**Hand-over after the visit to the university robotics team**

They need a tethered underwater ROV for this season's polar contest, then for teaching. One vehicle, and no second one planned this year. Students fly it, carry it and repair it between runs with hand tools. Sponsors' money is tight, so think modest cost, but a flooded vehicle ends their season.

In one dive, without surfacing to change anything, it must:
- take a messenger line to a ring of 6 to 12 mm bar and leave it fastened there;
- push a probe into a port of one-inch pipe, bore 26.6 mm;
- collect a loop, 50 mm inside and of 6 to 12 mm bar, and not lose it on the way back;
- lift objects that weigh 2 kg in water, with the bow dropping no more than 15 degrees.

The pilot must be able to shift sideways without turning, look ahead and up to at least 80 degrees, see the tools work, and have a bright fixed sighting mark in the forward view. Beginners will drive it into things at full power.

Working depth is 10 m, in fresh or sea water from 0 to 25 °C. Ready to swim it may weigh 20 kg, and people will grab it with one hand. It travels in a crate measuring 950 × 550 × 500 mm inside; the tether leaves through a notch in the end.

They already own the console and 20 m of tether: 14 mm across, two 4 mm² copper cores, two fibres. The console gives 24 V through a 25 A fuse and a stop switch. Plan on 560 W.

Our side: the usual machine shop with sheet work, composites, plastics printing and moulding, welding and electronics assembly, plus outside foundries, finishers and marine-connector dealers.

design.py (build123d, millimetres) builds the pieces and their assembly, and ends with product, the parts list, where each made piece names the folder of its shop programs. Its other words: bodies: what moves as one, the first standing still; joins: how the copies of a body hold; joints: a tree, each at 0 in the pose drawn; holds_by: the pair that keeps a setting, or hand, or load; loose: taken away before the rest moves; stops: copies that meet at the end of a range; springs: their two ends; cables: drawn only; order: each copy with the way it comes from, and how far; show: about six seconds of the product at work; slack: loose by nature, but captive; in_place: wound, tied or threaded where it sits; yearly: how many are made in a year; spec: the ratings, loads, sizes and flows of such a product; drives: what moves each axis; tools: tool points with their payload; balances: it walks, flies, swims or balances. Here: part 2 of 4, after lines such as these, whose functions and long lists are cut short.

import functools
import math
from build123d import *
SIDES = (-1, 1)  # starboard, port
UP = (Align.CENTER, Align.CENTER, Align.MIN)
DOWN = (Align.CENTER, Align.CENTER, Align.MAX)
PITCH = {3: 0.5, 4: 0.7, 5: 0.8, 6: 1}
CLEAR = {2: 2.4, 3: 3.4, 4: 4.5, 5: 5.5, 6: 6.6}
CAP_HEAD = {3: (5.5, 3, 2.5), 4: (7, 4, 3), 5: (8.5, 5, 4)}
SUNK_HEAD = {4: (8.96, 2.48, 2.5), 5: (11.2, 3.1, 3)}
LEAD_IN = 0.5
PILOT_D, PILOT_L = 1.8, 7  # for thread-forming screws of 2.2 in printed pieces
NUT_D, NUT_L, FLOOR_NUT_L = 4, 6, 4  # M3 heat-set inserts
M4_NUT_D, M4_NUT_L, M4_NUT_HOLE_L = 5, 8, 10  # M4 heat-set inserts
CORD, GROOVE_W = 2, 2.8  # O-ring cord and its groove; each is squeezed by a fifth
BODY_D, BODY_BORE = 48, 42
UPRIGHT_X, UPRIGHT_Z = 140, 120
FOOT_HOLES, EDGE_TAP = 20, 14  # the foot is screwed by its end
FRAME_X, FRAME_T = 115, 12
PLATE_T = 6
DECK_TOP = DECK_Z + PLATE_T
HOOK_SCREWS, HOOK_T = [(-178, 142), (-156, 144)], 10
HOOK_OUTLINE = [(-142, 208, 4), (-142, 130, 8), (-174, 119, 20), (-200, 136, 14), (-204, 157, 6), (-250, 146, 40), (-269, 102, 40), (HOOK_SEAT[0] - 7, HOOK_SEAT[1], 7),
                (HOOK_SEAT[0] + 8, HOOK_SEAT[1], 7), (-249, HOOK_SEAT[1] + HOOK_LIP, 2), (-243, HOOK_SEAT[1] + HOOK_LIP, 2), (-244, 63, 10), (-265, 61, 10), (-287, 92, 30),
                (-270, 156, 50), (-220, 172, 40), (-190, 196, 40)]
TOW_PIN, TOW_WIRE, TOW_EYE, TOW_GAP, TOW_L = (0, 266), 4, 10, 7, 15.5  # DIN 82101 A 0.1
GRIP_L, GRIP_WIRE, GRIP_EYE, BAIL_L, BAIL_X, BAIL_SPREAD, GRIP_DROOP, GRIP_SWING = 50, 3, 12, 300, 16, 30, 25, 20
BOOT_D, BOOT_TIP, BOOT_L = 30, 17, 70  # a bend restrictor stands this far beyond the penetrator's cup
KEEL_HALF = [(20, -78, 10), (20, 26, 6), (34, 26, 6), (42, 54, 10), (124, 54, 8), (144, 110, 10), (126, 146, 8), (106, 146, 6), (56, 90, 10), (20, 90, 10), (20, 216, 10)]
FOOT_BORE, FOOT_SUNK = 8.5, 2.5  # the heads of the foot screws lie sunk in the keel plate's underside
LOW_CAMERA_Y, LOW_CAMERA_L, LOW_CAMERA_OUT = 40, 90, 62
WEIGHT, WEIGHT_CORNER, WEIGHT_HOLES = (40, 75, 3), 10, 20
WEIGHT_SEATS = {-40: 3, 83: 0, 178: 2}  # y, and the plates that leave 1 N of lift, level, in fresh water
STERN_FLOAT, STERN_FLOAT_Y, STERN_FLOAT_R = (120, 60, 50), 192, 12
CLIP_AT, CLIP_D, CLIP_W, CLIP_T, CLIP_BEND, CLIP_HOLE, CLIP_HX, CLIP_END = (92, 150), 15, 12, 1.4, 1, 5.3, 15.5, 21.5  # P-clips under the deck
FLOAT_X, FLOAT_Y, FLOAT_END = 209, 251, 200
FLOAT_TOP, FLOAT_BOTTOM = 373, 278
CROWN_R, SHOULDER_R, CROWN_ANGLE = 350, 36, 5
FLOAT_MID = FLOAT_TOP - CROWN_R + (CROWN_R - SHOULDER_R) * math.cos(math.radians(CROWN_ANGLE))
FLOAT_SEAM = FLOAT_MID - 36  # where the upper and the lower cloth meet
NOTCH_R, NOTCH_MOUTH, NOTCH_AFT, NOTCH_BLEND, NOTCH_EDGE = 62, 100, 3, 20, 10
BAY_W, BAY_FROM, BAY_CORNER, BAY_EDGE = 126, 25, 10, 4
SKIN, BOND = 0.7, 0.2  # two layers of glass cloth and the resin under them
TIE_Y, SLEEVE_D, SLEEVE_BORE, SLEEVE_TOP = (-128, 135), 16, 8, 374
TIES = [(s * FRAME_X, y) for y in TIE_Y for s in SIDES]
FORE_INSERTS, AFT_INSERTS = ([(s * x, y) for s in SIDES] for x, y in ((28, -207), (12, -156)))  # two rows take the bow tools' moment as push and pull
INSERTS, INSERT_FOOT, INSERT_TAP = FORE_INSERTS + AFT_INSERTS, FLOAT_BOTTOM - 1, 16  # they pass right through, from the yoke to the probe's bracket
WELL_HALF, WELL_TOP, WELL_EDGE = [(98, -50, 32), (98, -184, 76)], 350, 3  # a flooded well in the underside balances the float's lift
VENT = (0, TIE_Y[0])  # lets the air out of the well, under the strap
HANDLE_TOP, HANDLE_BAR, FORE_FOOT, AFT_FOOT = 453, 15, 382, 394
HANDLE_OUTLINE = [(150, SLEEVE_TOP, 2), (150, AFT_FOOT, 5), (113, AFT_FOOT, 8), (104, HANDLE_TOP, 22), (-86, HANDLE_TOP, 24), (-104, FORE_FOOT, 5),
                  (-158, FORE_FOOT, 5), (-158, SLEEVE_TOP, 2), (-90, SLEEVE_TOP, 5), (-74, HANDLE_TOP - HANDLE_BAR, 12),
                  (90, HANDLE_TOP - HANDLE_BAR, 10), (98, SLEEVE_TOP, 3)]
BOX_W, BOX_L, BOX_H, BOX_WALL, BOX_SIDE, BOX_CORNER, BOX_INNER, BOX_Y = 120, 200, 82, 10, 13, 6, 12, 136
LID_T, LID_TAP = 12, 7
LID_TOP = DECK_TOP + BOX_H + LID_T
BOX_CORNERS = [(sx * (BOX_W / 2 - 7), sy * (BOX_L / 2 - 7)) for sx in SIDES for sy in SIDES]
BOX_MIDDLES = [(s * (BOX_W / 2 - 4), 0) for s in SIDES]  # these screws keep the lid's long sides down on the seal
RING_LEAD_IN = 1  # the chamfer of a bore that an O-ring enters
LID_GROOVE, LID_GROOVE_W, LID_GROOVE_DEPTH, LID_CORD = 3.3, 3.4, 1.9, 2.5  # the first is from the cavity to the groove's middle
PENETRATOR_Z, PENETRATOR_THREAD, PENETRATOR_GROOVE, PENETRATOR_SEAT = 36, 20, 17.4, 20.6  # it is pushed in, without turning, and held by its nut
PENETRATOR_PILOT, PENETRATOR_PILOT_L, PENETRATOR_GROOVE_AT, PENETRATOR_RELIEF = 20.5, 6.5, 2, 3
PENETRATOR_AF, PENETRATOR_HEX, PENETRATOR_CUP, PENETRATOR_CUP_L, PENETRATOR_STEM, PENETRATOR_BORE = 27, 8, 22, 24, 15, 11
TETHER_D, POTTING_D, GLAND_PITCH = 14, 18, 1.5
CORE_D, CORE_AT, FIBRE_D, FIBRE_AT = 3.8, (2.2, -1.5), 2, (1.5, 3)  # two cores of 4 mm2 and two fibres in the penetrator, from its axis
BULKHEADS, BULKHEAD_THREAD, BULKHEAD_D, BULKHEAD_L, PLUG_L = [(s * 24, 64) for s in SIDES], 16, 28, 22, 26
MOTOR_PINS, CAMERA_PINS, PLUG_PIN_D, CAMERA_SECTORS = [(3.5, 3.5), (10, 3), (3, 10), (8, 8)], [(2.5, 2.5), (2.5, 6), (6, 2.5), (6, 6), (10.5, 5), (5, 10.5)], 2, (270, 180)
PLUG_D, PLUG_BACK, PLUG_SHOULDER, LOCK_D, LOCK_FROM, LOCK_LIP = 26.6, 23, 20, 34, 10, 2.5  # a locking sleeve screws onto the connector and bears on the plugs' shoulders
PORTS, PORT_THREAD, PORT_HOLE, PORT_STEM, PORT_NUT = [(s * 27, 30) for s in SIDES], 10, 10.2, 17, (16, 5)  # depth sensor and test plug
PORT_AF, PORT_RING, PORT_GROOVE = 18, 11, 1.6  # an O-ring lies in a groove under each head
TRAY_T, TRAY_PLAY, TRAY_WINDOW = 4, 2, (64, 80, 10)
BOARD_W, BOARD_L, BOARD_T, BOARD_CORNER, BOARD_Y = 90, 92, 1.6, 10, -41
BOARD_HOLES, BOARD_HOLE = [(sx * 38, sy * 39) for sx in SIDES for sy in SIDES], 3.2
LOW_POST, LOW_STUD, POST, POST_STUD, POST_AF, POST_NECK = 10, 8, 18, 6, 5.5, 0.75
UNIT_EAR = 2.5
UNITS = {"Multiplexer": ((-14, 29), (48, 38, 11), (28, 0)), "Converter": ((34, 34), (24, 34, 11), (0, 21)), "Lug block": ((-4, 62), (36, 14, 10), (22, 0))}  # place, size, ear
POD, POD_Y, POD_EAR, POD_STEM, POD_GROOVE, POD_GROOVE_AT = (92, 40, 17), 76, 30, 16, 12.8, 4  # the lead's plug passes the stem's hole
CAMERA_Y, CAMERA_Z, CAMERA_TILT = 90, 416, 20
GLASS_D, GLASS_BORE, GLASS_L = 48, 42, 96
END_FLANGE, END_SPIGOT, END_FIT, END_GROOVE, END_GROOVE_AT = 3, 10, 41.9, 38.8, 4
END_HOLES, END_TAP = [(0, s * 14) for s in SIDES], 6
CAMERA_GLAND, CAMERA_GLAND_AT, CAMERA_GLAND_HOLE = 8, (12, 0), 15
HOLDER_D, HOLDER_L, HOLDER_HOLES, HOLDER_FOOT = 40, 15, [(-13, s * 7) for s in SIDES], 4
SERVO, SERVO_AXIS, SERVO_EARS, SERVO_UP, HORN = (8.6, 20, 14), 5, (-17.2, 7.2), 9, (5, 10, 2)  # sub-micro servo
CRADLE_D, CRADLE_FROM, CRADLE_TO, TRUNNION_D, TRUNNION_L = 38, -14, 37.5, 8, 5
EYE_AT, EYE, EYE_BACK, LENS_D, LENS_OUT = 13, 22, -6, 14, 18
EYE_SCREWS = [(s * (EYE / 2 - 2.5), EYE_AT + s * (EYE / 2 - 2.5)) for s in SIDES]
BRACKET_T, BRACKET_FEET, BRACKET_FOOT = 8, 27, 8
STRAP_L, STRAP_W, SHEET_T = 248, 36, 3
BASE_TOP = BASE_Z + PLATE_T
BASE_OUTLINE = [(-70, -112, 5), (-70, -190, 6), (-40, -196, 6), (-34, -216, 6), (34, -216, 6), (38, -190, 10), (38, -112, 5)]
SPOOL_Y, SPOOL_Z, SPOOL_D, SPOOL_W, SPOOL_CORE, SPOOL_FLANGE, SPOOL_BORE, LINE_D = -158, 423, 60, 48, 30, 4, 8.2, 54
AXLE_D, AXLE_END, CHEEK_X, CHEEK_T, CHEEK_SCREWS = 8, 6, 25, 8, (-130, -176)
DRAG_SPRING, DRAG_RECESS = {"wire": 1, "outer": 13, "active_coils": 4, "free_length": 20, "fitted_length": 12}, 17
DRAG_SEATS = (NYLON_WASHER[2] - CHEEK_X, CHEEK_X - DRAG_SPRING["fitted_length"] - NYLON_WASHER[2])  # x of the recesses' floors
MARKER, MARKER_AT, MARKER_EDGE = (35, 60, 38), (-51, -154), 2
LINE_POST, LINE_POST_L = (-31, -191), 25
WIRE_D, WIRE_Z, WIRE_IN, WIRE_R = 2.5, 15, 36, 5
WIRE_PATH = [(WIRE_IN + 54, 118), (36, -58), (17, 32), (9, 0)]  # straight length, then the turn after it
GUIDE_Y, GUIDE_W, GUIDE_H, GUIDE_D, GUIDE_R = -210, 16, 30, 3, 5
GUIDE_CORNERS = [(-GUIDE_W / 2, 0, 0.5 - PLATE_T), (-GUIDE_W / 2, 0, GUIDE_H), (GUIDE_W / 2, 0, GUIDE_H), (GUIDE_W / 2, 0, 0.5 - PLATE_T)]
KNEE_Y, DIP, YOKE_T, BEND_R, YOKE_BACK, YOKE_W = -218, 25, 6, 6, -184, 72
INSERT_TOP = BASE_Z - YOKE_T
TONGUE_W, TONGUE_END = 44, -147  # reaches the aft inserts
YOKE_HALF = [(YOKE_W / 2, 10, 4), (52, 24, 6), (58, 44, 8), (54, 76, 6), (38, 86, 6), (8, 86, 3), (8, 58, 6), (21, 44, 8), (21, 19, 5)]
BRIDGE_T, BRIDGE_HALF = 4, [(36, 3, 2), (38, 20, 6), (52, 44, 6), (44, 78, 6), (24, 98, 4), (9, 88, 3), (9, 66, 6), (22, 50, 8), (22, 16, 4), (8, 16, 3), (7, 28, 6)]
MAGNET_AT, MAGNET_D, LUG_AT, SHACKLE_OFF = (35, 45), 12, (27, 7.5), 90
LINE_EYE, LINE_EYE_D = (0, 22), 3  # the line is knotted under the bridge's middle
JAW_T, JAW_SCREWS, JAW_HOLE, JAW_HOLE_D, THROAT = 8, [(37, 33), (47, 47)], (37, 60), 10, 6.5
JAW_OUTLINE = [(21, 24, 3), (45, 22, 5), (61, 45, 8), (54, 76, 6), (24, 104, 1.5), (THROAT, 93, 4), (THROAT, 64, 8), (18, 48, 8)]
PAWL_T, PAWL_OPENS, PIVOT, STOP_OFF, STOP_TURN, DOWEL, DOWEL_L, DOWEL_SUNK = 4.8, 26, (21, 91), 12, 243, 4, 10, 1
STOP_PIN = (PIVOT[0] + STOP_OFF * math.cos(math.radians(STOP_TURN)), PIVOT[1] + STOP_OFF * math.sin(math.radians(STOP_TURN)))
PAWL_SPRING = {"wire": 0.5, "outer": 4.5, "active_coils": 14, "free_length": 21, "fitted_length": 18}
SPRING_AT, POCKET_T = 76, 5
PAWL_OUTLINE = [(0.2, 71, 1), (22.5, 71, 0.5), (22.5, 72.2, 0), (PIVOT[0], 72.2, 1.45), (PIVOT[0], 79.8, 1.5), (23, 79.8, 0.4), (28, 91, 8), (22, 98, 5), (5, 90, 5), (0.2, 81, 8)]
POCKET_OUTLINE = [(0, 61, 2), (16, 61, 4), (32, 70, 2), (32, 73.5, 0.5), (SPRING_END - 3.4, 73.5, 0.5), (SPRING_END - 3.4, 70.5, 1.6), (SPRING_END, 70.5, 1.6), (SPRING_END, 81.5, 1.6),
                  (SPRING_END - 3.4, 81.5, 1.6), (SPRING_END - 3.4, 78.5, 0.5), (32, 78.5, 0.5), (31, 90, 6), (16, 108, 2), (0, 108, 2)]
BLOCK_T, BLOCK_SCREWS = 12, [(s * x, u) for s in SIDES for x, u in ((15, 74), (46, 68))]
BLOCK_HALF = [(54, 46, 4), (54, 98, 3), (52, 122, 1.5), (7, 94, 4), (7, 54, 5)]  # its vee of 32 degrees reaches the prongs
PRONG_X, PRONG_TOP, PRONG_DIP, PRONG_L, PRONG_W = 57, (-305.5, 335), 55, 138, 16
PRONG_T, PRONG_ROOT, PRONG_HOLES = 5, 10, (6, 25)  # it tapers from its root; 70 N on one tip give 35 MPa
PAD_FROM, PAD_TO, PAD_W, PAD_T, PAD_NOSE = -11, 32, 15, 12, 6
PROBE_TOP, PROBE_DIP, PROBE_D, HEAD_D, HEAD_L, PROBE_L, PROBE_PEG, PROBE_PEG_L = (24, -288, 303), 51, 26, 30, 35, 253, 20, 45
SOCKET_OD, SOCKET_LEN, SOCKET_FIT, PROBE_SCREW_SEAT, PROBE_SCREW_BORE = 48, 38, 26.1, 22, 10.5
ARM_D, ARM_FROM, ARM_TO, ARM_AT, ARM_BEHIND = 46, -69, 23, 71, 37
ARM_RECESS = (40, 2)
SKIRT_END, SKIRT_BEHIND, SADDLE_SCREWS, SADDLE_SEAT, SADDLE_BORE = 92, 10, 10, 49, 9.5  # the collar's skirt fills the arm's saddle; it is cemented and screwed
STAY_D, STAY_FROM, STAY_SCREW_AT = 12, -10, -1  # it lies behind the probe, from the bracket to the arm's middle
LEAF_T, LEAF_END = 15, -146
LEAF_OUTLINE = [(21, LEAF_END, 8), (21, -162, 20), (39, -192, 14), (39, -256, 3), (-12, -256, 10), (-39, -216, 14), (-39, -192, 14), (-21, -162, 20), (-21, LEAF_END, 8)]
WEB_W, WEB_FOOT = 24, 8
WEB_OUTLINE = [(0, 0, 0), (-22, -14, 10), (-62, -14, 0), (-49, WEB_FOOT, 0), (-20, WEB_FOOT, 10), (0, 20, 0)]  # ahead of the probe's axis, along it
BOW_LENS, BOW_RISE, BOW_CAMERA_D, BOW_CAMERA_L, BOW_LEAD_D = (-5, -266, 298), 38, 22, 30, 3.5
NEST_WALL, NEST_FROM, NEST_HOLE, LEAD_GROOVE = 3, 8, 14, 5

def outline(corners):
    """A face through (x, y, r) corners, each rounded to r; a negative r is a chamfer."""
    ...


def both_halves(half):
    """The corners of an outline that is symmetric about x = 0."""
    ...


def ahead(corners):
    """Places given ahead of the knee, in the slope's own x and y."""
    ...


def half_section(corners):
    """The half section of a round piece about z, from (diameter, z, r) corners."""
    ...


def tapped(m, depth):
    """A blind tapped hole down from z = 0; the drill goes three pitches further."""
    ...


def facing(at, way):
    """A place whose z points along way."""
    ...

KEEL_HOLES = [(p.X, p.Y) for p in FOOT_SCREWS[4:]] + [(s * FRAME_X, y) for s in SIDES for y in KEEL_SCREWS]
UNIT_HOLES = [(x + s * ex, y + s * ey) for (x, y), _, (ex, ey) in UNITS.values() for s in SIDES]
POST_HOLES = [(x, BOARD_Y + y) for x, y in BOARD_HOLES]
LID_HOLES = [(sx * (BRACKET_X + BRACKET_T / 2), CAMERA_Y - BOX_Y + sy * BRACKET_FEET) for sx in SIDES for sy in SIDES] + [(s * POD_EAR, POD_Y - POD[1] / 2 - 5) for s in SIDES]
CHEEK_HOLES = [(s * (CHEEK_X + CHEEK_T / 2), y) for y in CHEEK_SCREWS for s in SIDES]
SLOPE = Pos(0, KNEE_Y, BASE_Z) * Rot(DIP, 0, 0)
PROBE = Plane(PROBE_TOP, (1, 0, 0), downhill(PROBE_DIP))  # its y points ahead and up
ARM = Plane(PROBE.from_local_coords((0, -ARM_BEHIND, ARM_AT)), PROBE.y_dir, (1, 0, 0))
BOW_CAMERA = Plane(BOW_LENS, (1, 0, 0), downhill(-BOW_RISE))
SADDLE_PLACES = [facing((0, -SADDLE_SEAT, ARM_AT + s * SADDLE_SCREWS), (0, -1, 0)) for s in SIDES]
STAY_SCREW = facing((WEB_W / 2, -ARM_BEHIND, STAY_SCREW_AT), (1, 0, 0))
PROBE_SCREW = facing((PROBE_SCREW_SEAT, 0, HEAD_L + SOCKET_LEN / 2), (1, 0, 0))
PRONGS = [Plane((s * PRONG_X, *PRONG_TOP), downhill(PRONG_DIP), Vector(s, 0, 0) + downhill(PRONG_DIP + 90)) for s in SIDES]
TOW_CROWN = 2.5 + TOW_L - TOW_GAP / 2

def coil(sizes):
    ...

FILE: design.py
def make_keel_plate():
    with BuildPart() as keel:
        with BuildSketch():
            add(outline(both_halves(KEEL_HALF)))
            with Locations(*KEEL_HOLES):
                Circle(CLEAR[4] / 2, mode=Mode.SUBTRACT)
            with Locations(*[(0, y + s * WEIGHT_HOLES) for y in WEIGHT_SEATS for s in SIDES]):
                Circle(CLEAR[5] / 2, mode=Mode.SUBTRACT)
        extrude(amount=PLATE_T)
        with Locations(*[facing((x, y, 0), (0, 0, -1)) for x, y in KEEL_HOLES[:6]]):
            CounterBoreHole(CLEAR[4] / 2, FOOT_BORE / 2, FOOT_SUNK, PLATE_T)
    return keel.part


def make_trim_weight():
    with BuildPart() as weight:
        with BuildSketch():
            RectangleRounded(*WEIGHT[:2], WEIGHT_CORNER)
            with Locations(*[(0, s * WEIGHT_HOLES) for s in SIDES]):
                Circle(CLEAR[5] / 2, mode=Mode.SUBTRACT)
        extrude(amount=WEIGHT[2])
    return weight.part


def make_stern_float():
    with BuildPart() as block:
        with BuildSketch():
            RectangleRounded(*STERN_FLOAT[:2], STERN_FLOAT_R)
        extrude(amount=STERN_FLOAT[2])
    return block.part


def make_handle():
    with BuildPart() as handle:
        extrude(outline(HANDLE_OUTLINE), FRAME_T)
        with Locations(*[facing((y, SLEEVE_TOP, FRAME_T / 2), (0, 1, 0)) for y in TIE_Y]):
            Cylinder(CLEAR[5] / 2, AFT_FOOT - SLEEVE_TOP, align=UP, mode=Mode.SUBTRACT)
    return handle.part


def make_hook():
    with BuildPart() as hook:
        with BuildSketch():
            add(outline(HOOK_OUTLINE))
            with Locations(*HOOK_SCREWS):
                Circle(CLEAR[5] / 2, mode=Mode.SUBTRACT)
        extrude(amount=HOOK_T)
    return hook.part


def make_cable_clip():
    r, b = CLIP_D / 2 + CLIP_T / 2, CLIP_BEND + CLIP_T / 2  # to the middle of the band: the loop, the upper leg's bend
    zl, zu = r + CLIP_T / 2, 1.5 * CLIP_T + 0.2
    fall = math.asin((zl - zu - b) / (r + b))
    xb = (r + b) * math.cos(fall)
    deg = math.degrees(fall)
    with BuildPart() as band:
        with BuildLine(Plane.XZ) as path:
            Line((CLIP_END, CLIP_T / 2), (0, CLIP_T / 2))
            CenterArc((0, zl), r, -90, -270 - deg)
            CenterArc((xb, zu + b), b, 180 - deg, 90 + deg)
            Line((xb, zu), (CLIP_END, zu))
        with BuildSketch(Plane(origin=(CLIP_END, 0, CLIP_T / 2), x_dir=(0, 1, 0), z_dir=(-1, 0, 0))):
            Rectangle(CLIP_W, CLIP_T)
        sweep(path=path.line)
        with Locations((CLIP_HX, 0)):
            Cylinder(CLIP_HOLE / 2, 10, mode=Mode.SUBTRACT)
        fillet(band.edges().filter_by(Axis.Z).group_by(Axis.X)[-1], 0.4 * CLIP_W)
    return band.part


def make_tow_shackle():
    mid = (TOW_GAP + TOW_WIRE) / 2
    with BuildPart() as shackle:
        with BuildLine(Plane.YZ) as bow:
            Line((0, mid), (TOW_CROWN, mid))
            CenterArc((TOW_CROWN, 0), mid, 90, -180)
            Line((TOW_CROWN, -mid), (0, -mid))
        with BuildSketch(Plane((0, 0, mid), z_dir=(0, 1, 0))):
            Circle(TOW_WIRE / 2 - 0.1)
        sweep(path=bow.line)
        with Locations(*[(0, 0, s * mid) for s in SIDES]):
            Cylinder(TOW_EYE / 2, TOW_WIRE)
        Hole(2.5)
    return shackle.part


def make_tow_pin():
    top = TOW_GAP / 2 + TOW_WIRE
    with BuildPart() as bolt:
        revolve(half_section([(0, -top), (5, -top, -LEAD_IN), (5, top), (TOW_EYE, top), (TOW_EYE, top + 2, -LEAD_IN), (0, top + 2)]), Axis.Z)
        with BuildSketch(Plane.YZ):  # its flat head has a hole for locking wire
            with Locations((0, top + 5)):
                Circle(4)
                Circle(1.25, mode=Mode.SUBTRACT)
        extrude(amount=1.5, both=True)
    return bolt.part


def make_tether_grip():
    wire = GRIP_WIRE - 0.5
    with BuildPart() as grip:  # its origin is where its eye bears; the bail of stranded wire passes on both sides of the tether and its boot
        with Locations(facing((0, 0, GRIP_EYE / 2), (0, 1, 0))):
            Torus(GRIP_EYE / 2, GRIP_WIRE / 2)
        with Locations((0, 0, GRIP_EYE - 1)):
            Cylinder(GRIP_WIRE + 1, GRIP_EYE, align=UP)  # ferrule
        for s in SIDES:
            add(bent_wire([(s * 1.5, 0, GRIP_EYE + 4), (s * 1.5, 0, 2 * GRIP_EYE + 2), (s * BAIL_X, 0, BAIL_SPREAD + 6), (s * BAIL_X, 0, BAIL_L - 8), (s * TETHER_D / 2, 0, BAIL_L + 10)], wire, 5))
        with Locations((0, 0, BAIL_L)):
            Cylinder(TETHER_D / 2 + 1, GRIP_L, align=UP)
            Cylinder(TETHER_D / 2, GRIP_L, align=UP, mode=Mode.SUBTRACT)
    return grip.part


def make_tether_boot():
    top = PENETRATOR_HEX + PENETRATOR_CUP_L
    with BuildPart() as boot:
        revolve(half_section([(PENETRATOR_CUP + 0.2, PENETRATOR_HEX, -LEAD_IN), (BOOT_D, PENETRATOR_HEX, 1), (BOOT_D, top + 4, 20), (BOOT_TIP, top + BOOT_L, 0.5), (TETHER_D + 0.2, top + BOOT_L, 0.5),
                              (TETHER_D + 0.2, top), (PENETRATOR_CUP + 0.2, top)]), Axis.Z)
    return boot.part


def make_low_camera():
    with BuildPart() as camera:  # looks ahead at fork and probe
        revolve(half_section([(0, LOW_CAMERA_OUT - LOW_CAMERA_L - 6), (12, LOW_CAMERA_OUT - LOW_CAMERA_L - 6), (14, LOW_CAMERA_OUT - LOW_CAMERA_L), (BODY_D, LOW_CAMERA_OUT - LOW_CAMERA_L, -4),
                              (BODY_D, LOW_CAMERA_OUT, -1.5), (38, LOW_CAMERA_OUT), (38, LOW_CAMERA_OUT - 3), (14, LOW_CAMERA_OUT - 3), (12, LOW_CAMERA_OUT - 6), (0, LOW_CAMERA_OUT - 5)]), Axis.Z)
        with Locations((0, 0, LOW_CAMERA_OUT - 3)), PolarLocations(14, 12):
            Cylinder(2, 2, align=UP)  # lamps
    return camera.part


def make_bow_camera():
    with BuildPart() as camera:  # its dome ends at z = 0
        revolve(half_section([(0, -BOW_CAMERA_L), (BOW_CAMERA_D, -BOW_CAMERA_L, -1), (BOW_CAMERA_D, -4, -1), (LENS_D, -4), (LENS_D, 0, 3.9), (0, 0)]), Axis.Z)
    return camera.part


# ---------------------------------------------------------------- float
@functools.cache
def hull(inset):
    """The float's body, inset from its painted outside."""
    keel_r = FLOAT_MID - FLOAT_BOTTOM
    flat = SHOULDER_R + (CROWN_R - SHOULDER_R) * math.sin(math.radians(CROWN_ANGLE))
    side_r = (FLOAT_X**2 + (FLOAT_Y - FLOAT_END) ** 2 - FLOAT_END**2) / (2 * (FLOAT_X - FLOAT_END))
    meet = math.degrees(math.atan2(FLOAT_Y - FLOAT_END, side_r - FLOAT_X))
    arcs = [((FLOAT_X - side_r, 0), side_r, -meet, 2 * meet), ((0, FLOAT_Y - FLOAT_END), FLOAT_END, meet, 180 - 2 * meet),
            ((side_r - FLOAT_X, 0), side_r, 180 - meet, 2 * meet), ((0, FLOAT_END - FLOAT_Y), FLOAT_END, 180 + meet, 180 - 2 * meet)]
    with BuildPart() as body:
        for centre, r, start, sweep_angle in arcs:
            out = Vector(1, 0, 0).rotate(Axis.Z, start)
            with BuildSketch(Plane(centre, out, out.cross(Vector(0, 0, 1)))):
                with BuildLine():
                    bilge = CenterArc((r - keel_r, FLOAT_MID), keel_r - inset, -90, 90)
                    CenterArc((r - SHOULDER_R, FLOAT_MID), SHOULDER_R - inset, 0, 90 - CROWN_ANGLE)
                    crown = CenterArc((r - flat, FLOAT_TOP - CROWN_R), CROWN_R - inset, 90 - CROWN_ANGLE, CROWN_ANGLE)
                    Polyline(crown @ 1, (r - flat, FLOAT_BOTTOM + inset), bilge @ 0)
                make_face()
            revolve(axis=Axis((*centre, 0), (0, 0, 1)), revolution_arc=sweep_angle)
        with BuildSketch(Plane.XY.offset(FLOAT_BOTTOM + inset)):
            with BuildLine():
                for centre, r, start, sweep_angle in arcs:
                    CenterArc(centre, r - flat, start, sweep_angle)
            make_face()
        extrude(amount=FLOAT_TOP - FLOAT_BOTTOM - 2 * inset)
        with BuildSketch() as notches:
            with Locations(*[(s * UPRIGHT_X, 0) for s in SIDES]):
                Circle(NOTCH_R + inset)
            with Locations(*[(s * FLOAT_X, NOTCH_AFT) for s in SIDES]):
                Rectangle(2 * (FLOAT_X - UPRIGHT_X), NOTCH_MOUTH + 2 * inset)
            fillet(notches.vertices().filter_by(lambda v: UPRIGHT_X < abs(v.X) < FLOAT_X and abs(v.Y) > 1), NOTCH_BLEND - inset)
        extrude(amount=HANDLE_TOP, mode=Mode.SUBTRACT)
        fillet(rim(body.part, notches.sketch), NOTCH_EDGE - inset)
        with BuildSketch() as bay:
            with Locations((0, BAY_FROM - inset)):
                RectangleRounded(BAY_W + 2 * inset, 2 * FLOAT_Y, BAY_CORNER + inset, align=(Align.CENTER, Align.MIN))
        extrude(amount=HANDLE_TOP, mode=Mode.SUBTRACT)
        fillet(rim(body.part, bay.sketch), BAY_EDGE - inset)
    return body.part


def rim(part, sketch):
    """The edges in which an upright cut along the sketch meets the part's outside."""
    border = Compound(sketch.edges())
    return [e for e in part.edges() if math.hypot(*tuple(e @ 0.4 - e @ 0)[:2]) > 1e-3 and all(border.distance_to((p.X, p.Y, 0)) < 0.01 for p in (e @ 0.1, e @ 0.5, e @ 0.9))]


def well(inset):
    """The well in plan, as wide as it is under that much of the skin."""
    (x, aft, small), (_, fore, large) = WELL_HALF
    return outline(both_halves([(x + inset, aft + inset, small + inset), (x + inset, fore - inset, large + inset)]))


def welled_hull(inset):
    with BuildPart() as body:
        add(hull(inset))
        extrude(well(inset), WELL_TOP + inset, mode=Mode.SUBTRACT)
        underside = body.faces().filter_by(Plane.XY).sort_by(Axis.Z)[0]
        fillet(underside.inner_wires()[0].edges(), WELL_EDGE + SKIN + BOND - inset)
    return body.part


def post_holes():
    """The vent, and room for the bonded sleeves and inserts."""
    return [Solid.make_cylinder(SLEEVE_D / 2 + 0.1, HANDLE_TOP, Plane((x, y, 0))) for x, y in [*TIES, *INSERTS, VENT]]


def make_float_core():
    with BuildPart() as core:  # closed-cell PVC foam of 130 kg/m3
        add(welled_hull(SKIN + BOND))
        add(post_holes(), mode=Mode.SUBTRACT)
    return core.part


def float_skin(body, keep):
    with BuildPart() as skin:
        add(body(0))
        add(body(SKIN), mode=Mode.SUBTRACT)
        split(bisect_by=Plane.XY.offset(FLOAT_SEAM), keep=keep)
        add(post_holes(), mode=Mode.SUBTRACT)
    return skin.part


def make_upper_skin():
    return float_skin(hull, Keep.TOP)


def make_lower_skin():
    return float_skin(welled_hull, Keep.BOTTOM)


def make_float_sleeve():
    with BuildPart() as sleeve:  # takes the tie rod's pull, so that the foam isn't crushed
        revolve(half_section([(SLEEVE_BORE, 0), (SLEEVE_D, 0, -LEAD_IN), (SLEEVE_D, SLEEVE_TOP - DECK_TOP, -LEAD_IN), (SLEEVE_BORE, SLEEVE_TOP - DECK_TOP)]), Axis.Z)
    return sleeve.part


def make_float_insert():
    length = INSERT_TOP - INSERT_FOOT
    with BuildPart() as insert:
        revolve(half_section([(0, 0), (SLEEVE_D, 0, -LEAD_IN), (SLEEVE_D, -length, -LEAD_IN), (0, -length)]), Axis.Z)
        with Locations((0, 0, 0), facing((0, 0, -length), (0, 0, -1))):
            add(tapped(5, INSERT_TAP), mode=Mode.SUBTRACT)
    return insert.part


# ---------------------------------------------------------------- electronics
def cavity(grow):
    """The housing's cavity in plan, grown all round."""
    w, l = BOX_W / 2 - BOX_SIDE + grow, BOX_L / 2 - BOX_WALL + grow
    return outline(both_halves([(w, -l, BOX_INNER + grow), (w, l, BOX_INNER + grow)]))


def aft_wall(x, z):
    """A place on the outside of the housing's aft wall, in the housing's coordinates."""
    return Plane((x, BOX_L / 2, z), (1, 0, 0), (0, 1, 0)).location


def make_housing():
    with BuildPart() as box:
        with BuildSketch():
            RectangleRounded(BOX_W, BOX_L, BOX_CORNER)
        extrude(amount=BOX_H)
        extrude(Pos(0, 0, BOX_WALL) * cavity(0), BOX_H, mode=Mode.SUBTRACT)
        with BuildSketch(Plane.XY.offset(BOX_H)):
            add(cavity(LID_GROOVE + LID_GROOVE_W / 2))
            add(cavity(LID_GROOVE - LID_GROOVE_W / 2), mode=Mode.SUBTRACT)
        extrude(amount=-LID_GROOVE_DEPTH, mode=Mode.SUBTRACT)
        with Locations(*[facing((x, y, 0), (0, 0, -1)) for x, y in BOX_CORNERS]):
            add(tapped(4, EDGE_TAP), mode=Mode.SUBTRACT)
        for places, z, d, length in ((BOX_CORNERS, BOX_H, M4_NUT_D, M4_NUT_L), (BOX_MIDDLES, BOX_H, NUT_D, NUT_L), (POST_HOLES, BOX_WALL, NUT_D, FLOOR_NUT_L)):
            with Locations(*[(x, y, z) for x, y in places]):
                Cylinder(d / 2, length + 1, align=DOWN, mode=Mode.SUBTRACT)
        for places, d in ((BULKHEADS, BULKHEAD_THREAD), (PORTS, PORT_HOLE)):
            with Locations(*[aft_wall(*p) for p in places]):
                Cylinder(d / 2, BOX_WALL + 2, align=DOWN, mode=Mode.SUBTRACT)
        with Locations(aft_wall(0, PENETRATOR_Z)):
            CounterSinkHole(PENETRATOR_SEAT / 2, PENETRATOR_SEAT / 2 + RING_LEAD_IN, BOX_WALL + 2, 90)
    return box.part


def make_lid():
    with BuildPart() as lid:
        with BuildSketch():
            RectangleRounded(BOX_W, BOX_L, BOX_CORNER)
            with Locations(*BOX_CORNERS):
                Circle(CLEAR[4] / 2, mode=Mode.SUBTRACT)
            with Locations(*BOX_MIDDLES):
                Circle(CLEAR[3] / 2, mode=Mode.SUBTRACT)
        extrude(amount=LID_T)
        with Locations((0, POD_Y, LID_T)):
            CounterSinkHole(POD_STEM / 2, POD_STEM / 2 + RING_LEAD_IN, LID_T, 90)
        with Locations(*[(x, y, LID_T) for x, y in LID_HOLES]):
            add(tapped(3, LID_TAP), mode=Mode.SUBTRACT)
    return lid.part


def make_lid_seal():
    with BuildPart() as seal:  # an O-ring, as it lies in its groove
        path = cavity(LID_GROOVE).outer_wire()
        with BuildSketch(Plane(path @ 0, z_dir=path % 0)):
            Circle(LID_CORD / 2)
        sweep(path=path)
    return seal.part


def make_tray():
    with BuildPart() as tray:
        with BuildSketch():
            add(cavity(-TRAY_PLAY))
            with Locations((0, BOARD_Y)):
                RectangleRounded(*TRAY_WINDOW, mode=Mode.SUBTRACT)
            with Locations(*POST_HOLES):
                Circle(CLEAR[3] / 2, mode=Mode.SUBTRACT)
            with Locations(*UNIT_HOLES):
                Circle(1.5, mode=Mode.SUBTRACT)
        extrude(amount=TRAY_T)
    return tray.part


def bare_board():
    with BuildPart() as board:
        with BuildSketch():
            RectangleRounded(BOARD_W, BOARD_L, BOARD_CORNER)
            with Locations(*BOARD_HOLES):
                Circle(BOARD_HOLE / 2, mode=Mode.SUBTRACT)
        extrude(amount=BOARD_T)
    return board.part


def make_driver_board():
    return bare_board()


def make_control_board():
    return bare_board()


def make_unit(name):
    """A potted module with two ears."""
    _, size, (ex, ey) = UNITS[name]
    with BuildPart() as unit:
        with BuildSketch():
            SlotCenterToCenter(2 * (ex + ey), 7, rotation=90 * bool(ey))
            with Locations((ex, ey), (-ex, -ey)):
                Circle(CLEAR[3] / 2, mode=Mode.SUBTRACT)
        extrude(amount=UNIT_EAR)
        Box(*size, align=UP)
        if name == "Lug block":
            with Locations(*[(s * 9, 0, size[2]) for s in SIDES]):
                Cylinder(4.5, 5, align=UP)
                Cylinder(2, 12, align=UP)
    return unit.part


def make_compass_pod():
    with BuildPart() as pod:
        with BuildSketch():
            with Locations(*[(x, y - POD_Y + 3) for x, y in LID_HOLES[4:]]):
                SlotCenterToCenter(6, 10, rotation=90)
            with Locations(*[(x, y - POD_Y) for x, y in LID_HOLES[4:]]):
                Circle(CLEAR[3] / 2, mode=Mode.SUBTRACT)
        extrude(amount=4)
        with BuildSketch():
            RectangleRounded(*POD[:2], 8)
        extrude(amount=POD[2])
        fillet(pod.edges().group_by(Axis.Z)[-1], 3)
        Cylinder(POD_STEM / 2 - 0.05, LID_T, align=DOWN)  # stem for its lead, with an O-ring's groove
        add(Pos(0, 0, -POD_GROOVE_AT) * ring(POD_GROOVE, POD_STEM, GROOVE_W, DOWN), mode=Mode.SUBTRACT)
    return pod.part


def make_penetrator():
    top, groove, relief = PENETRATOR_HEX + PENETRATOR_CUP_L, -PENETRATOR_GROOVE_AT, -PENETRATOR_PILOT_L - PENETRATOR_RELIEF
    with BuildPart() as penetrator:  # the tether is potted in its cup
        with BuildSketch():
            RegularPolygon(PENETRATOR_AF / 2, 6, major_radius=False)
        extrude(amount=PENETRATOR_HEX)
        revolve(half_section([(0, -PENETRATOR_STEM), (PENETRATOR_THREAD, -PENETRATOR_STEM, -1), (PENETRATOR_THREAD, relief), (PENETRATOR_GROOVE, relief), (PENETRATOR_GROOVE, -PENETRATOR_PILOT_L),
                              (PENETRATOR_PILOT, -PENETRATOR_PILOT_L), (PENETRATOR_PILOT, groove - GROOVE_W), (PENETRATOR_GROOVE, groove - GROOVE_W), (PENETRATOR_GROOVE, groove),
                              (PENETRATOR_PILOT, groove), (PENETRATOR_PILOT, 1), (PENETRATOR_CUP, 1), (PENETRATOR_CUP, top, -1), (0, top)]), Axis.Z)
        with Locations((0, 0, top)):
            CounterBoreHole(PENETRATOR_BORE / 2, POTTING_D / 2, PENETRATOR_CUP_L)
    return penetrator.part


def make_potting():
    top = PENETRATOR_HEX + PENETRATOR_CUP_L
    with BuildPart() as resin:  # seals the jacket, the two cores and the two fibres
        revolve(half_section([(0, -4), (PENETRATOR_BORE, -4), (PENETRATOR_BORE, PENETRATOR_HEX), (POTTING_D, PENETRATOR_HEX), (POTTING_D, top), (TETHER_D, top),
                              (TETHER_D, PENETRATOR_HEX + 2), (0, PENETRATOR_HEX + 2)]), Axis.Z)
        for (x, z), d in ((CORE_AT, CORE_D), (FIBRE_AT, FIBRE_D)):
            with Locations(*[(s * x, -z) for s in SIDES]):
                Hole(d / 2)
    return resin.part


def hexagon_fitting(thread, stem, flats, height, body=None):
    with BuildPart() as fitting:
        with BuildSketch():
            RegularPolygon(flats / 2, 6, major_radius=False)
        extrude(amount=height)
        Cylinder(thread / 2, stem, align=DOWN)
        if body:
            with Locations((0, 0, height)):
                Cylinder(body[0] / 2, body[1], align=UP)
    return fitting.part


def port_fitting(body=None):
    with BuildPart() as fitting:
        add(hexagon_fitting(PORT_THREAD, PORT_STEM, PORT_AF, 6, body))
        with BuildSketch():
            Circle((PORT_RING + CORD + GROOVE_W) / 2)
            Circle(PORT_THREAD / 2, mode=Mode.SUBTRACT)
        extrude(amount=PORT_GROOVE, mode=Mode.SUBTRACT)
    return fitting.part

def make_bulkhead():
    with BuildPart() as socket:
        add(hexagon_fitting(BULKHEAD_THREAD, BOX_WALL + 4, 22, 6, (BULKHEAD_D, BULKHEAD_L - 6)))
        for turn in range(0, 360, 90):
            with Locations(Pos(0, 0, BULKHEAD_L) * Rot(0, 0, turn)), Locations(*(MOTOR_PINS if turn else CAMERA_PINS)):
                Cylinder(PLUG_PIN_D / 2, 9, align=DOWN, mode=Mode.SUBTRACT)
    return socket.part


def make_plug(pins):
    with BuildPart() as plug:  # one quarter of the round: it fits only one way
        revolve(half_section([(0, 0), (PLUG_D, 0), (PLUG_D, PLUG_SHOULDER), (PLUG_BACK, PLUG_SHOULDER), (PLUG_BACK, PLUG_L, 1), (0, PLUG_L)]), Axis.Z)
        with Locations((0.3, 0.3)):
            Box(BULKHEAD_D, BULKHEAD_D, PLUG_L, align=Align.MIN, mode=Mode.INTERSECT)
        with Locations(*pins):
            Cylinder(PLUG_PIN_D / 2, 8, align=DOWN)
    return plug.part


def make_locking_sleeve():
    lip = BULKHEAD_L + PLUG_SHOULDER
    with BuildPart() as sleeve:
        revolve(half_section([(BULKHEAD_D, LOCK_FROM, -LEAD_IN), (LOCK_D, LOCK_FROM, -1), (LOCK_D, lip + LOCK_LIP, -1), (PLUG_BACK + 0.4, lip + LOCK_LIP), (PLUG_BACK + 0.4, lip), (BULKHEAD_D, lip)]), Axis.Z)
    return sleeve.part


def make_post(length, stud):
    with BuildPart() as post:
        Cylinder(0.59 * POST_AF, length, align=UP)
        chamfer(post.edges().filter_by(GeomType.CIRCLE), 0.08 * POST_AF)
        with BuildSketch():
            RegularPolygon(POST_AF / 2, 6, major_radius=False, rotation=30)
        extrude(amount=length, mode=Mode.INTERSECT)
        with Locations((0, 0, length)):
            Cylinder(1.5, POST_STUD, align=DOWN, mode=Mode.SUBTRACT)
        Cylinder(1.5 - 0.65 * PITCH[3], POST_NECK, align=DOWN)
        with Locations((0, 0, -POST_NECK)):
            Cylinder(1.5, stud - POST_NECK, align=DOWN)
        chamfer(post.edges().group_by(Axis.Z)[0], 0.6 * PITCH[3])
    return post.part


# ---------------------------------------------------------------- tilt camera
def make_camera_tube():
    with BuildPart() as tube:
        revolve(half_section([(GLASS_BORE, -GLASS_L / 2, -0.8), (GLASS_D, -GLASS_L / 2), (GLASS_D, GLASS_L / 2), (GLASS_BORE, GLASS_L / 2, -0.8)]), Axis.Z)
    return tube.part


def camera_cap():
    """Flange above z = 0, spigot below."""
    with BuildPart() as cap:
        revolve(half_section([(0, -END_SPIGOT), (END_FIT, -END_SPIGOT, -0.8), (END_FIT, -END_GROOVE_AT - GROOVE_W), (END_GROOVE, -END_GROOVE_AT - GROOVE_W), (END_GROOVE, -END_GROOVE_AT),
                              (END_FIT, -END_GROOVE_AT), (END_FIT, 0), (GLASS_D, 0), (GLASS_D, END_FLANGE, -LEAD_IN), (0, END_FLANGE)]), Axis.Z)
        with Locations(*[(x, y, END_FLANGE) for x, y in END_HOLES]):
            add(tapped(3, END_TAP), mode=Mode.SUBTRACT)
    return cap.part


def make_servo_cap():
    with BuildPart() as cap:
        add(camera_cap())
        with Locations(CAMERA_GLAND_AT):
            Hole(CAMERA_GLAND / 2)
        with Locations(*[facing((x, y, -END_SPIGOT), (0, 0, -1)) for x, y in HOLDER_HOLES]):
            add(tapped(3, END_TAP), mode=Mode.SUBTRACT)
    return cap.part


def make_bearing_cap():
    with BuildPart() as cap:
        add(camera_cap())
        with Locations((0, 0, -END_SPIGOT)):
            Cylinder(TRUNNION_D / 2, TRUNNION_L + 1, align=UP, mode=Mode.SUBTRACT)
    return cap.part


def make_camera_bracket():
    foot, reach = LID_TOP - CAMERA_Z, BRACKET_FEET + 6
    with BuildPart() as bracket:
        with BuildSketch():
            add(outline(both_halves([(reach, foot, 1), (reach, foot + BRACKET_FOOT, 2), (18, foot + BRACKET_FOOT, 4), (18, -GLASS_D / 2, 4), (GLASS_D / 2, -14, 10), (GLASS_D / 2, GLASS_D / 2, 23)])))
            with Locations(*END_HOLES):
                Circle(CLEAR[3] / 2, mode=Mode.SUBTRACT)
            with Locations(CAMERA_GLAND_AT):
                Circle(CAMERA_GLAND_HOLE / 2, mode=Mode.SUBTRACT)
        extrude(amount=BRACKET_T)
        with Locations(*[facing((s * BRACKET_FEET, foot, BRACKET_T / 2), (0, 1, 0)) for s in SIDES]):
            Cylinder(CLEAR[3] / 2, BRACKET_FOOT, align=UP, mode=Mode.SUBTRACT)
    return bracket.part


def make_servo_holder():
    with BuildPart() as holder:
        with BuildSketch():
            Circle(HOLDER_D / 2 + 0.5)
            with Locations((0, -SERVO_AXIS)):
                Rectangle(SERVO[0] + 0.5, SERVO[1] + 0.5, mode=Mode.SUBTRACT)
            with Locations((CAMERA_GLAND_AT[0] - 2, 0)):
                RectangleRounded(14, 11, 3, mode=Mode.SUBTRACT)  # way for the leads
        extrude(amount=HOLDER_L)
        with Locations(*[(x, y, HOLDER_L) for x, y in HOLDER_HOLES]):
            CounterBoreHole(CLEAR[3] / 2, 3.2, HOLDER_L - HOLDER_FOOT)
        with Locations(*[(0, y, HOLDER_L) for y in SERVO_EARS]):
            Cylinder(PILOT_D / 2, PILOT_L, align=DOWN, mode=Mode.SUBTRACT)
    return holder.part


def make_servo():
    with BuildPart() as servo:
        with BuildSketch():
            with Locations((0, -SERVO_AXIS)):
                RectangleRounded(SERVO[0], SERVO[1] + 8.4, 2)
            with Locations(*[(0, y) for y in SERVO_EARS]):
                Circle(CLEAR[2] / 2, mode=Mode.SUBTRACT)
        extrude(amount=1.5)
        with Locations((0, -SERVO_AXIS, 5)):
            Box(*SERVO[:2], SERVO[2] + 5, align=DOWN)
        Cylinder(4, SERVO_UP - 2, align=UP)
        with Locations((0, 0, SERVO_UP - 2)):
            Hole(2.03, 4)
    return servo.part


def make_servo_horn():
    with BuildPart() as horn:
        with BuildSketch(Plane.XY.offset(SERVO_UP)):
            SlotCenterPoint((0, -HORN[1] / 2), (0, 0), HORN[0])
        extrude(amount=HORN[2])
        with Locations((0, 0, SERVO_UP)):
            Cylinder(2, 5.9, align=DOWN)
    return horn.part


def make_camera_cradle():
    with BuildPart() as cradle:  # the camera looks along -x
        revolve(half_section([(0, CRADLE_FROM), (CRADLE_D, CRADLE_FROM, -1), (CRADLE_D, CRADLE_TO, -1), (TRUNNION_D - 0.3, CRADLE_TO), (TRUNNION_D - 0.3, CRADLE_TO + TRUNNION_L, -LEAD_IN),
                              (0, CRADLE_TO + TRUNNION_L)]), Axis.Z)
        with BuildSketch(Plane.XY.offset(CRADLE_FROM)):  # the servo's horn drives this slot
            SlotCenterPoint((0, -HORN[1] / 2), (0, 0), HORN[0] + 0.2)
        extrude(amount=HORN[2], mode=Mode.SUBTRACT)
        with Locations(facing((EYE_BACK, 0, EYE_AT), (1, 0, 0))):
            Box(EYE + 1, EYE + 1, CRADLE_D, align=UP, mode=Mode.SUBTRACT)
            Cylinder(LENS_D / 2 + 0.5, CRADLE_D, align=DOWN, mode=Mode.SUBTRACT)
        with Locations(*[facing((EYE_BACK, y, z), (1, 0, 0)) for y, z in EYE_SCREWS]):
            Cylinder(PILOT_D / 2, PILOT_L, align=DOWN, mode=Mode.SUBTRACT)
        with Locations((6, 0, CRADLE_FROM)):  # channel for the camera's lead
            Box(CRADLE_D, 8, EYE_AT - CRADLE_FROM, align=(Align.MIN, Align.CENTER, Align.MIN), mode=Mode.SUBTRACT)
    return cradle.part


def make_camera():
    with BuildPart() as camera:
        with Locations(facing((EYE_BACK, 0, EYE_AT), (1, 0, 0))):
            Box(EYE, EYE, 1.6, align=UP)
            Box(10, 10, 5, align=UP)
            Cylinder(LENS_D / 2, LENS_OUT + EYE_BACK, align=DOWN)
        with Locations(facing((-LENS_OUT, 0, EYE_AT), (-1, 0, 0))):
            Cone(2.5, 5.5, 2, align=DOWN, mode=Mode.SUBTRACT)
        with Locations(*[facing((EYE_BACK, y, z), (1, 0, 0)) for y, z in EYE_SCREWS]):
            Cylinder(CLEAR[2] / 2, 1.6, align=UP, mode=Mode.SUBTRACT)
    return camera.part


# ---------------------------------------------------------------- bow tools
def make_strap():
    with BuildPart() as strap:
        with BuildSketch():
            RectangleRounded(STRAP_L, STRAP_W, 3)
            with Locations(*[(s * FRAME_X, 0) for s in SIDES]):
                Circle(CLEAR[5] / 2, mode=Mode.SUBTRACT)
            with Locations(*[(x, y - TIE_Y[0]) for x, y in CHEEK_HOLES[:2]]):
                Circle(CLEAR[4] / 2, mode=Mode.SUBTRACT)
        extrude(amount=SHEET_T)
    return strap.part


def make_tool_base():
    with BuildPart() as base:
        with BuildSketch():
            add(outline(BASE_OUTLINE))
            for places, d in (([*CHEEK_HOLES, LINE_POST], CLEAR[4]), (FORE_INSERTS, CLEAR[5]), ([(s * GUIDE_W / 2, GUIDE_Y) for s in SIDES], GUIDE_D + 0.1)):
                with Locations(*places):
                    Circle(d / 2, mode=Mode.SUBTRACT)
        extrude(amount=PLATE_T)
    return base.part


def make_spool_cheek():
    foot = BASE_TOP - SPOOL_Z
    aft, fore = (y - SPOOL_Y for y in CHEEK_SCREWS)
    with BuildPart() as cheek:
        with BuildSketch():
            add(outline([(fore - 10, foot, 1), (aft + 10, foot, 1), (aft + 10, foot + 18, 6), (4, 14, 12), (fore - 10, foot + 24, 6)]))
            Circle(AXLE_END / 2, mode=Mode.SUBTRACT)
        extrude(amount=CHEEK_T)
        with Locations(*[facing((y, foot, CHEEK_T / 2), (0, -1, 0)) for y in (aft, fore)]):
            add(tapped(4, EDGE_TAP - 1), mode=Mode.SUBTRACT)
    return cheek.part


def make_spool():
    edge, inner, (near, far) = SPOOL_W / 2, SPOOL_W / 2 - SPOOL_FLANGE, DRAG_SEATS
    with BuildPart() as spool:
        revolve(half_section([(SPOOL_BORE, near), (DRAG_RECESS, near), (DRAG_RECESS, -edge), (SPOOL_D, -edge, -LEAD_IN), (SPOOL_D, -inner), (SPOOL_CORE, -inner), (SPOOL_CORE, inner), (SPOOL_D, inner),
                              (SPOOL_D, edge, -LEAD_IN), (DRAG_RECESS, edge), (DRAG_RECESS, far), (SPOOL_BORE, far)]), Axis.Z)
    return spool.part


def make_drag_spring():
    return coil(DRAG_SPRING)


def make_wound_line():
    inner, ridges = SPOOL_W / 2 - SPOOL_FLANGE, 7
    with BuildPart() as line:
        with BuildSketch(Plane.XZ):
            with BuildLine():
                coil = Spline(*[(LINE_D / 2 + k % 2, inner * (k / ridges - 1)) for k in range(2 * ridges + 1)])
                Polyline(coil @ 1, (SPOOL_CORE / 2, inner), (SPOOL_CORE / 2, -inner), coil @ 0)
            make_face()
        revolve(axis=Axis.Z)
    return line.part


def make_spool_axle():
    end = CHEEK_X + CHEEK_T - 1
    with BuildPart() as axle:
        revolve(half_section([(0, -end), (AXLE_END - 0.1, -end, -LEAD_IN), (AXLE_END - 0.1, -CHEEK_X), (AXLE_D, -CHEEK_X), (AXLE_D, CHEEK_X), (AXLE_END - 0.1, CHEEK_X),
                              (AXLE_END - 0.1, end, -LEAD_IN), (0, end)]), Axis.Z)
    return axle.part


def make_marker_block():
    with BuildPart() as block:
        with BuildSketch():
            RectangleRounded(*MARKER[:2], MARKER_EDGE)
        extrude(amount=MARKER[2])
        with Locations(facing((0, MARKER[1] / 2, WIRE_Z), (0, 1, 0))):
            Cylinder(WIRE_D / 2 + 0.05, WIRE_IN, align=DOWN, mode=Mode.SUBTRACT)
    return block.part


def wire_corners():
    """The wavy wire's centre line, from its end in the marker block."""
    points, heading = [Vector()], 90
    for length, turn in WIRE_PATH:
        points.append(points[-1] + Vector(length, 0).rotate(Axis.Z, heading))
        heading += turn
    return points


def bent_wire(points, d, radius):
    with BuildPart() as wire:
        with BuildLine() as path:
            FilletPolyline(*points, radius=radius)
        with BuildSketch(Plane(points[0], z_dir=Vector(points[1]) - Vector(points[0]))):
            Circle(d / 2)
        sweep(path=path.line)
    return wire.part


def make_wavy_wire():
    return bent_wire(wire_corners(), WIRE_D, WIRE_R)


def make_line_guide():
    return bent_wire(GUIDE_CORNERS, GUIDE_D, GUIDE_R)


def paired(*places):
    """Places on the slope, to starboard and to port."""
    return ahead([(s * x, u) for s in SIDES for x, u in places])


def make_jaw_yoke():
    """Its origin is the knee, where the upper faces of the level part and the slope would meet."""
    setback = (BEND_R + YOKE_T) * math.tan(math.radians(DIP / 2))
    slope = Plane(Rot(DIP, 0, 0))
    with BuildPart() as yoke:
        with BuildSketch():
            add(outline(both_halves([(YOKE_W / 2, setback, 0), (YOKE_W / 2, YOKE_BACK - KNEE_Y, 4), (TONGUE_W / 2, YOKE_BACK - KNEE_Y, 2), (TONGUE_W / 2, TONGUE_END - KNEE_Y, 4)])))
            for places, d in ((FORE_INSERTS, CLEAR[5]), ([LINE_POST], 4)):
                with Locations(*[(x, y - KNEE_Y) for x, y in places]):
                    Circle(d / 2, mode=Mode.SUBTRACT)
        extrude(amount=-YOKE_T)
        with Locations(*[(x, y - KNEE_Y) for x, y in AFT_INSERTS]):
            CounterSinkHole(CLEAR[5] / 2, SUNK_HEAD[5][0] / 2 + 0.05, YOKE_T, 90)
        revolve(yoke.faces().sort_by(Axis.Y)[0], Axis((0, setback, -BEND_R - YOKE_T), (1, 0, 0)), DIP)
        with BuildSketch(slope):
            add(outline(ahead(both_halves([(YOKE_W / 2, setback, 0)] + YOKE_HALF))))
            for place, d in ((MAGNET_AT, MAGNET_D + 0.1), (LUG_AT, 4)):
                with Locations(*paired(place)):
                    Circle(d / 2, mode=Mode.SUBTRACT)
        extrude(amount=-YOKE_T)
        with Locations(slope), Locations(*ahead(BLOCK_SCREWS)):
            CounterSinkHole(CLEAR[4] / 2, SUNK_HEAD[4][0] / 2 + 0.05, YOKE_T, 90)
    return yoke.part


def make_jaw_bridge():
    notch = CAP_HEAD[4][0] + 0.6
    with BuildPart() as bridge:
        with BuildSketch():
            add(outline(ahead(both_halves(BRIDGE_HALF))))
            with Locations(*paired((LUG_AT[0], CAP_HEAD[4][0] / 2 + LUG_AT[1] - notch))):  # the lug screws' heads push it ahead, and let it go
                SlotOverall(2 * notch, notch, rotation=90, mode=Mode.SUBTRACT)
            for places, d in ((paired(*JAW_SCREWS), 3), (paired(PIVOT, STOP_PIN), DOWEL - 0.03)):
                with Locations(*places):
                    Circle(d / 2, mode=Mode.SUBTRACT)
        extrude(amount=BRIDGE_T)
        with Locations(Pos(0, 0, BRIDGE_T)), Locations(*ahead([LINE_EYE])):
            CounterSinkHole(LINE_EYE_D / 2, LINE_EYE_D / 2 + 1, BRIDGE_T, 90)
    return bridge.part


def jaw_pocket(side):
    """The room for pawl and spring, in a jaw's underside."""
    return outline(ahead([(side * x, *rest) for x, *rest in POCKET_OUTLINE]))


def jaw(side, *holes):
    def placed(corners):
        return ahead([(side * x, *rest) for x, *rest in corners])

    with BuildPart() as part:
        with BuildSketch():
            add(outline(placed(JAW_OUTLINE)))
            for place, d in (*((p, CLEAR[3]) for p in placed(JAW_SCREWS)), *((p, JAW_HOLE_D) for p in placed(holes))):
                with Locations(place):
                    Circle(d / 2, mode=Mode.SUBTRACT)
        extrude(amount=JAW_T)
        extrude(jaw_pocket(side), POCKET_T, mode=Mode.SUBTRACT)
        with Locations(*placed([PIVOT, STOP_PIN])):
            Cylinder(DOWEL / 2 + 0.1, DOWEL_SUNK + DOWEL_L - BRIDGE_T + 0.2, align=UP, mode=Mode.SUBTRACT)
    return part.part


def make_starboard_jaw():
    return jaw(-1, JAW_HOLE)


def make_port_jaw():
    return jaw(1)


def make_pawl():
    """The port pawl as it lies; the starboard one is turned over."""
    pivot, stop = (Vector(p) for p in ahead([PIVOT, STOP_PIN]))
    spare = math.degrees(0.1 / STOP_OFF)
    slot = Edge.make_three_point_arc(*[pivot + (stop - pivot).rotate(Axis.Z, a) for a in (spare, PAWL_OPENS / 2, PAWL_OPENS - spare)])
    with BuildPart() as pawl:
        with BuildSketch():
            add(outline(ahead(PAWL_OUTLINE)))
            SlotArc(slot, DOWEL + 0.2, mode=Mode.SUBTRACT)
            with Locations(pivot):
                Circle(DOWEL / 2 + 0.05, mode=Mode.SUBTRACT)
        extrude(amount=PAWL_T / 2, both=True)
    return pawl.part


def make_jaw_spring():
    return coil(PAWL_SPRING)


def pad_holes():
    """Where the prongs' screws enter the guide block, in the slope's coordinates."""
    return [SLOPE.inverse() * prong.location * Pos(at, 0, -PRONG_T / 2) for prong in PRONGS for at in PRONG_HOLES]


def make_guide_block():
    prongs, seat = [SLOPE.inverse() * prong.location for prong in PRONGS], -PRONG_T / 2
    with BuildPart() as block:
        extrude(Pos(0, 0, -YOKE_T) * outline(ahead(both_halves(BLOCK_HALF))), -BLOCK_T)
        with BuildSketch(*[Plane(prong * Plane.XZ.location) for prong in prongs]):  # pads that set the prongs in a vee
            add(outline([(PAD_FROM, seat), (PAD_FROM, seat - PAD_T), (PAD_TO, seat - PAD_T, -PAD_NOSE), (PAD_TO, seat)]))
        extrude(amount=PAD_W / 2, both=True)
        with Locations(*prongs), Locations((PRONG_L / 2 - 0.3, 0, seat)):
            Box(PRONG_L, PRONG_W + 0.6, 2 * PRONG_ROOT, align=UP, mode=Mode.SUBTRACT)
        split(bisect_by=Plane.XY.offset(-1), keep=Keep.BOTTOM)  # the shackle slides over the pads
        with Locations(*[(x, y, -YOKE_T) for x, y in ahead(BLOCK_SCREWS)]):
            Cylinder(CLEAR[4] / 2, BLOCK_T, align=DOWN, mode=Mode.SUBTRACT)
        with Locations(*pad_holes()):
            Cylinder(M4_NUT_D / 2, M4_NUT_HOLE_L, align=DOWN, mode=Mode.SUBTRACT)
    return block.part


def make_prong():
    root = PRONG_ROOT - PRONG_T / 2
    with BuildPart() as prong:
        with BuildSketch(Plane.XY.offset(-PRONG_T / 2)):
            add(outline([(0, -PRONG_W / 2, 2), (PRONG_L, -PRONG_W / 2, 7), (PRONG_L, PRONG_W / 2, 7), (0, PRONG_W / 2, 2)]))
            with Locations(*[(at, 0) for at in PRONG_HOLES]):
                Circle(CLEAR[4] / 2, mode=Mode.SUBTRACT)
        extrude(amount=PRONG_ROOT)
        with BuildSketch(Plane.XZ):
            Polygon((PAD_TO, root), (PRONG_L, PRONG_T / 2), (PRONG_L, root), align=None)
        extrude(amount=PRONG_W, both=True, mode=Mode.SUBTRACT)
    return prong.part


def make_probe():
    with BuildPart() as probe:  # fits a hot-stab port of one-inch pipe
        revolve(half_section([(PROBE_PEG, HEAD_L), (PROBE_D, HEAD_L, -LEAD_IN), (PROBE_D, HEAD_L + PROBE_L, -1.5), (PROBE_PEG, HEAD_L + PROBE_L)]), Axis.Z)
        with Locations(PROBE_SCREW):
            Cylinder(CLEAR[5] / 2, SOCKET_OD, align=DOWN, mode=Mode.SUBTRACT)
    return probe.part


def make_probe_bracket():
    peg, end, back = PROBE_PEG - 0.2, HEAD_L + PROBE_PEG_L, BOW_CAMERA.from_local_coords((0, 0, -BOW_CAMERA_L))
    with BuildPart() as bracket:
        extrude(Pos(0, 0, INSERT_FOOT) * outline(LEAF_OUTLINE), -LEAF_T)
        with BuildSketch(Plane(PROBE.origin, PROBE.y_dir, PROBE.x_dir)):
            add(outline(WEB_OUTLINE))
        extrude(amount=WEB_W / 2, both=True)
        revolve(PROBE.location * half_section([(0, 0), (HEAD_D, 0, -2), (HEAD_D, HEAD_L), (peg, HEAD_L), (peg, end, -1), (0, end)]), Axis(PROBE.origin, PROBE.z_dir))
        with Locations(BOW_CAMERA), Locations((0, 0, -BOW_CAMERA_L)):  # the camera's nest
            with Locations((0, 0, -NEST_WALL)):
                Cylinder(BOW_CAMERA_D / 2 + NEST_WALL, BOW_CAMERA_L + NEST_WALL - NEST_FROM, align=UP)
            Cylinder(BOW_CAMERA_D / 2 + 0.15, BOW_CAMERA_L, align=UP, mode=Mode.SUBTRACT)
            Cylinder(NEST_HOLE / 2, NEST_WALL + 2, align=DOWN, mode=Mode.SUBTRACT)
        with BuildSketch(Plane.XY.offset(INSERT_FOOT - LEAD_GROOVE)):  # its lead passes between the aft inserts
            SlotArc(Edge.make_line((back.X, back.Y), (0, LEAF_END)), LEAD_GROOVE)
        extrude(amount=LEAD_GROOVE, mode=Mode.SUBTRACT)
        with Locations(PROBE):
            with Locations((0, -ARM_BEHIND, STAY_FROM)):
                Cylinder(STAY_D / 2 + 0.1, HEAD_L, align=UP, mode=Mode.SUBTRACT)
            with Locations(STAY_SCREW):
                Cylinder(CLEAR[4] / 2, WEB_W - 2, align=DOWN, mode=Mode.SUBTRACT)
            with Locations(PROBE_SCREW):
                Cylinder(CLEAR[5] / 2, SOCKET_OD, align=DOWN, mode=Mode.SUBTRACT)
        with Locations(*[(x, y, INSERT_FOOT) for x, y in INSERTS]):
            Cylinder(CLEAR[5] / 2, LEAF_T, align=DOWN, mode=Mode.SUBTRACT)
    return bracket.part


def make_probe_collar():
    with BuildPart() as collar:
        revolve(half_section([(SOCKET_FIT, HEAD_L, -LEAD_IN), (SOCKET_OD, HEAD_L, -3), (SOCKET_OD, SKIRT_END, -1), (SOCKET_FIT, SKIRT_END, -LEAD_IN)]), Axis.Z)
        with Locations((0, -SKIRT_BEHIND, HEAD_L + SOCKET_LEN)):
            Box(SOCKET_OD, SOCKET_OD, SOCKET_LEN, align=(Align.CENTER, Align.MIN, Align.MIN), mode=Mode.SUBTRACT)
        with Locations(*SADDLE_PLACES):
            Cylinder(2.5, SADDLE_SEAT, align=DOWN, mode=Mode.SUBTRACT)
        with Locations(PROBE_SCREW):  # a screw passes through probe and peg into the far wall
            Cylinder(PROBE_SCREW_BORE / 2, SOCKET_OD / 2, align=UP, mode=Mode.SUBTRACT)
            Cylinder(CLEAR[5] / 2, PROBE_SCREW_SEAT, align=DOWN, mode=Mode.SUBTRACT)
            Cylinder(2.5, SOCKET_OD, align=DOWN, mode=Mode.SUBTRACT)
    return collar.part


def make_probe_arm():
    with BuildPart() as arm:
        revolve(half_section([(0, ARM_FROM + ARM_RECESS[1]), (ARM_RECESS[0], ARM_FROM + ARM_RECESS[1]), (ARM_RECESS[0], ARM_FROM), (ARM_D, ARM_FROM, -1), (ARM_D, ARM_TO, -1), (0, ARM_TO)]), Axis.Z)
        with Locations(facing((ARM_BEHIND, 0, 0), (0, 1, 0))):  # saddle for the collar
            Cylinder(SOCKET_OD / 2 + 0.05, 2 * ARM_D, mode=Mode.SUBTRACT)
        with Locations(*[ARM.location.inverse() * PROBE.location * place for place in SADDLE_PLACES]):
            Cylinder(SADDLE_BORE / 2, ARM_D, align=UP, mode=Mode.SUBTRACT)
            Cylinder(CLEAR[5] / 2, ARM_D, align=DOWN, mode=Mode.SUBTRACT)
        with Locations(facing((0, 0, 0), (0, -1, 0))):  # seat of the stay
            Cylinder(STAY_D / 2 + 0.05, ARM_D, align=UP, mode=Mode.SUBTRACT)
    return arm.part


def make_probe_stay():
    with BuildPart() as stay:  # the arm's upper screw passes through it
        revolve(half_section([(0, STAY_FROM), (STAY_D, STAY_FROM, -LEAD_IN), (STAY_D, ARM_AT, -LEAD_IN), (0, ARM_AT)]), Axis.Z)
        with Locations(facing((0, 0, STAY_SCREW_AT), (1, 0, 0))):
            Cylinder(2, 2 * STAY_D, mode=Mode.SUBTRACT)
        with Locations(facing((0, 0, ARM_AT - SADDLE_SCREWS), (0, 1, 0))):
            Cylinder(CLEAR[5] / 2, 2 * STAY_D, mode=Mode.SUBTRACT)
    return stay.part
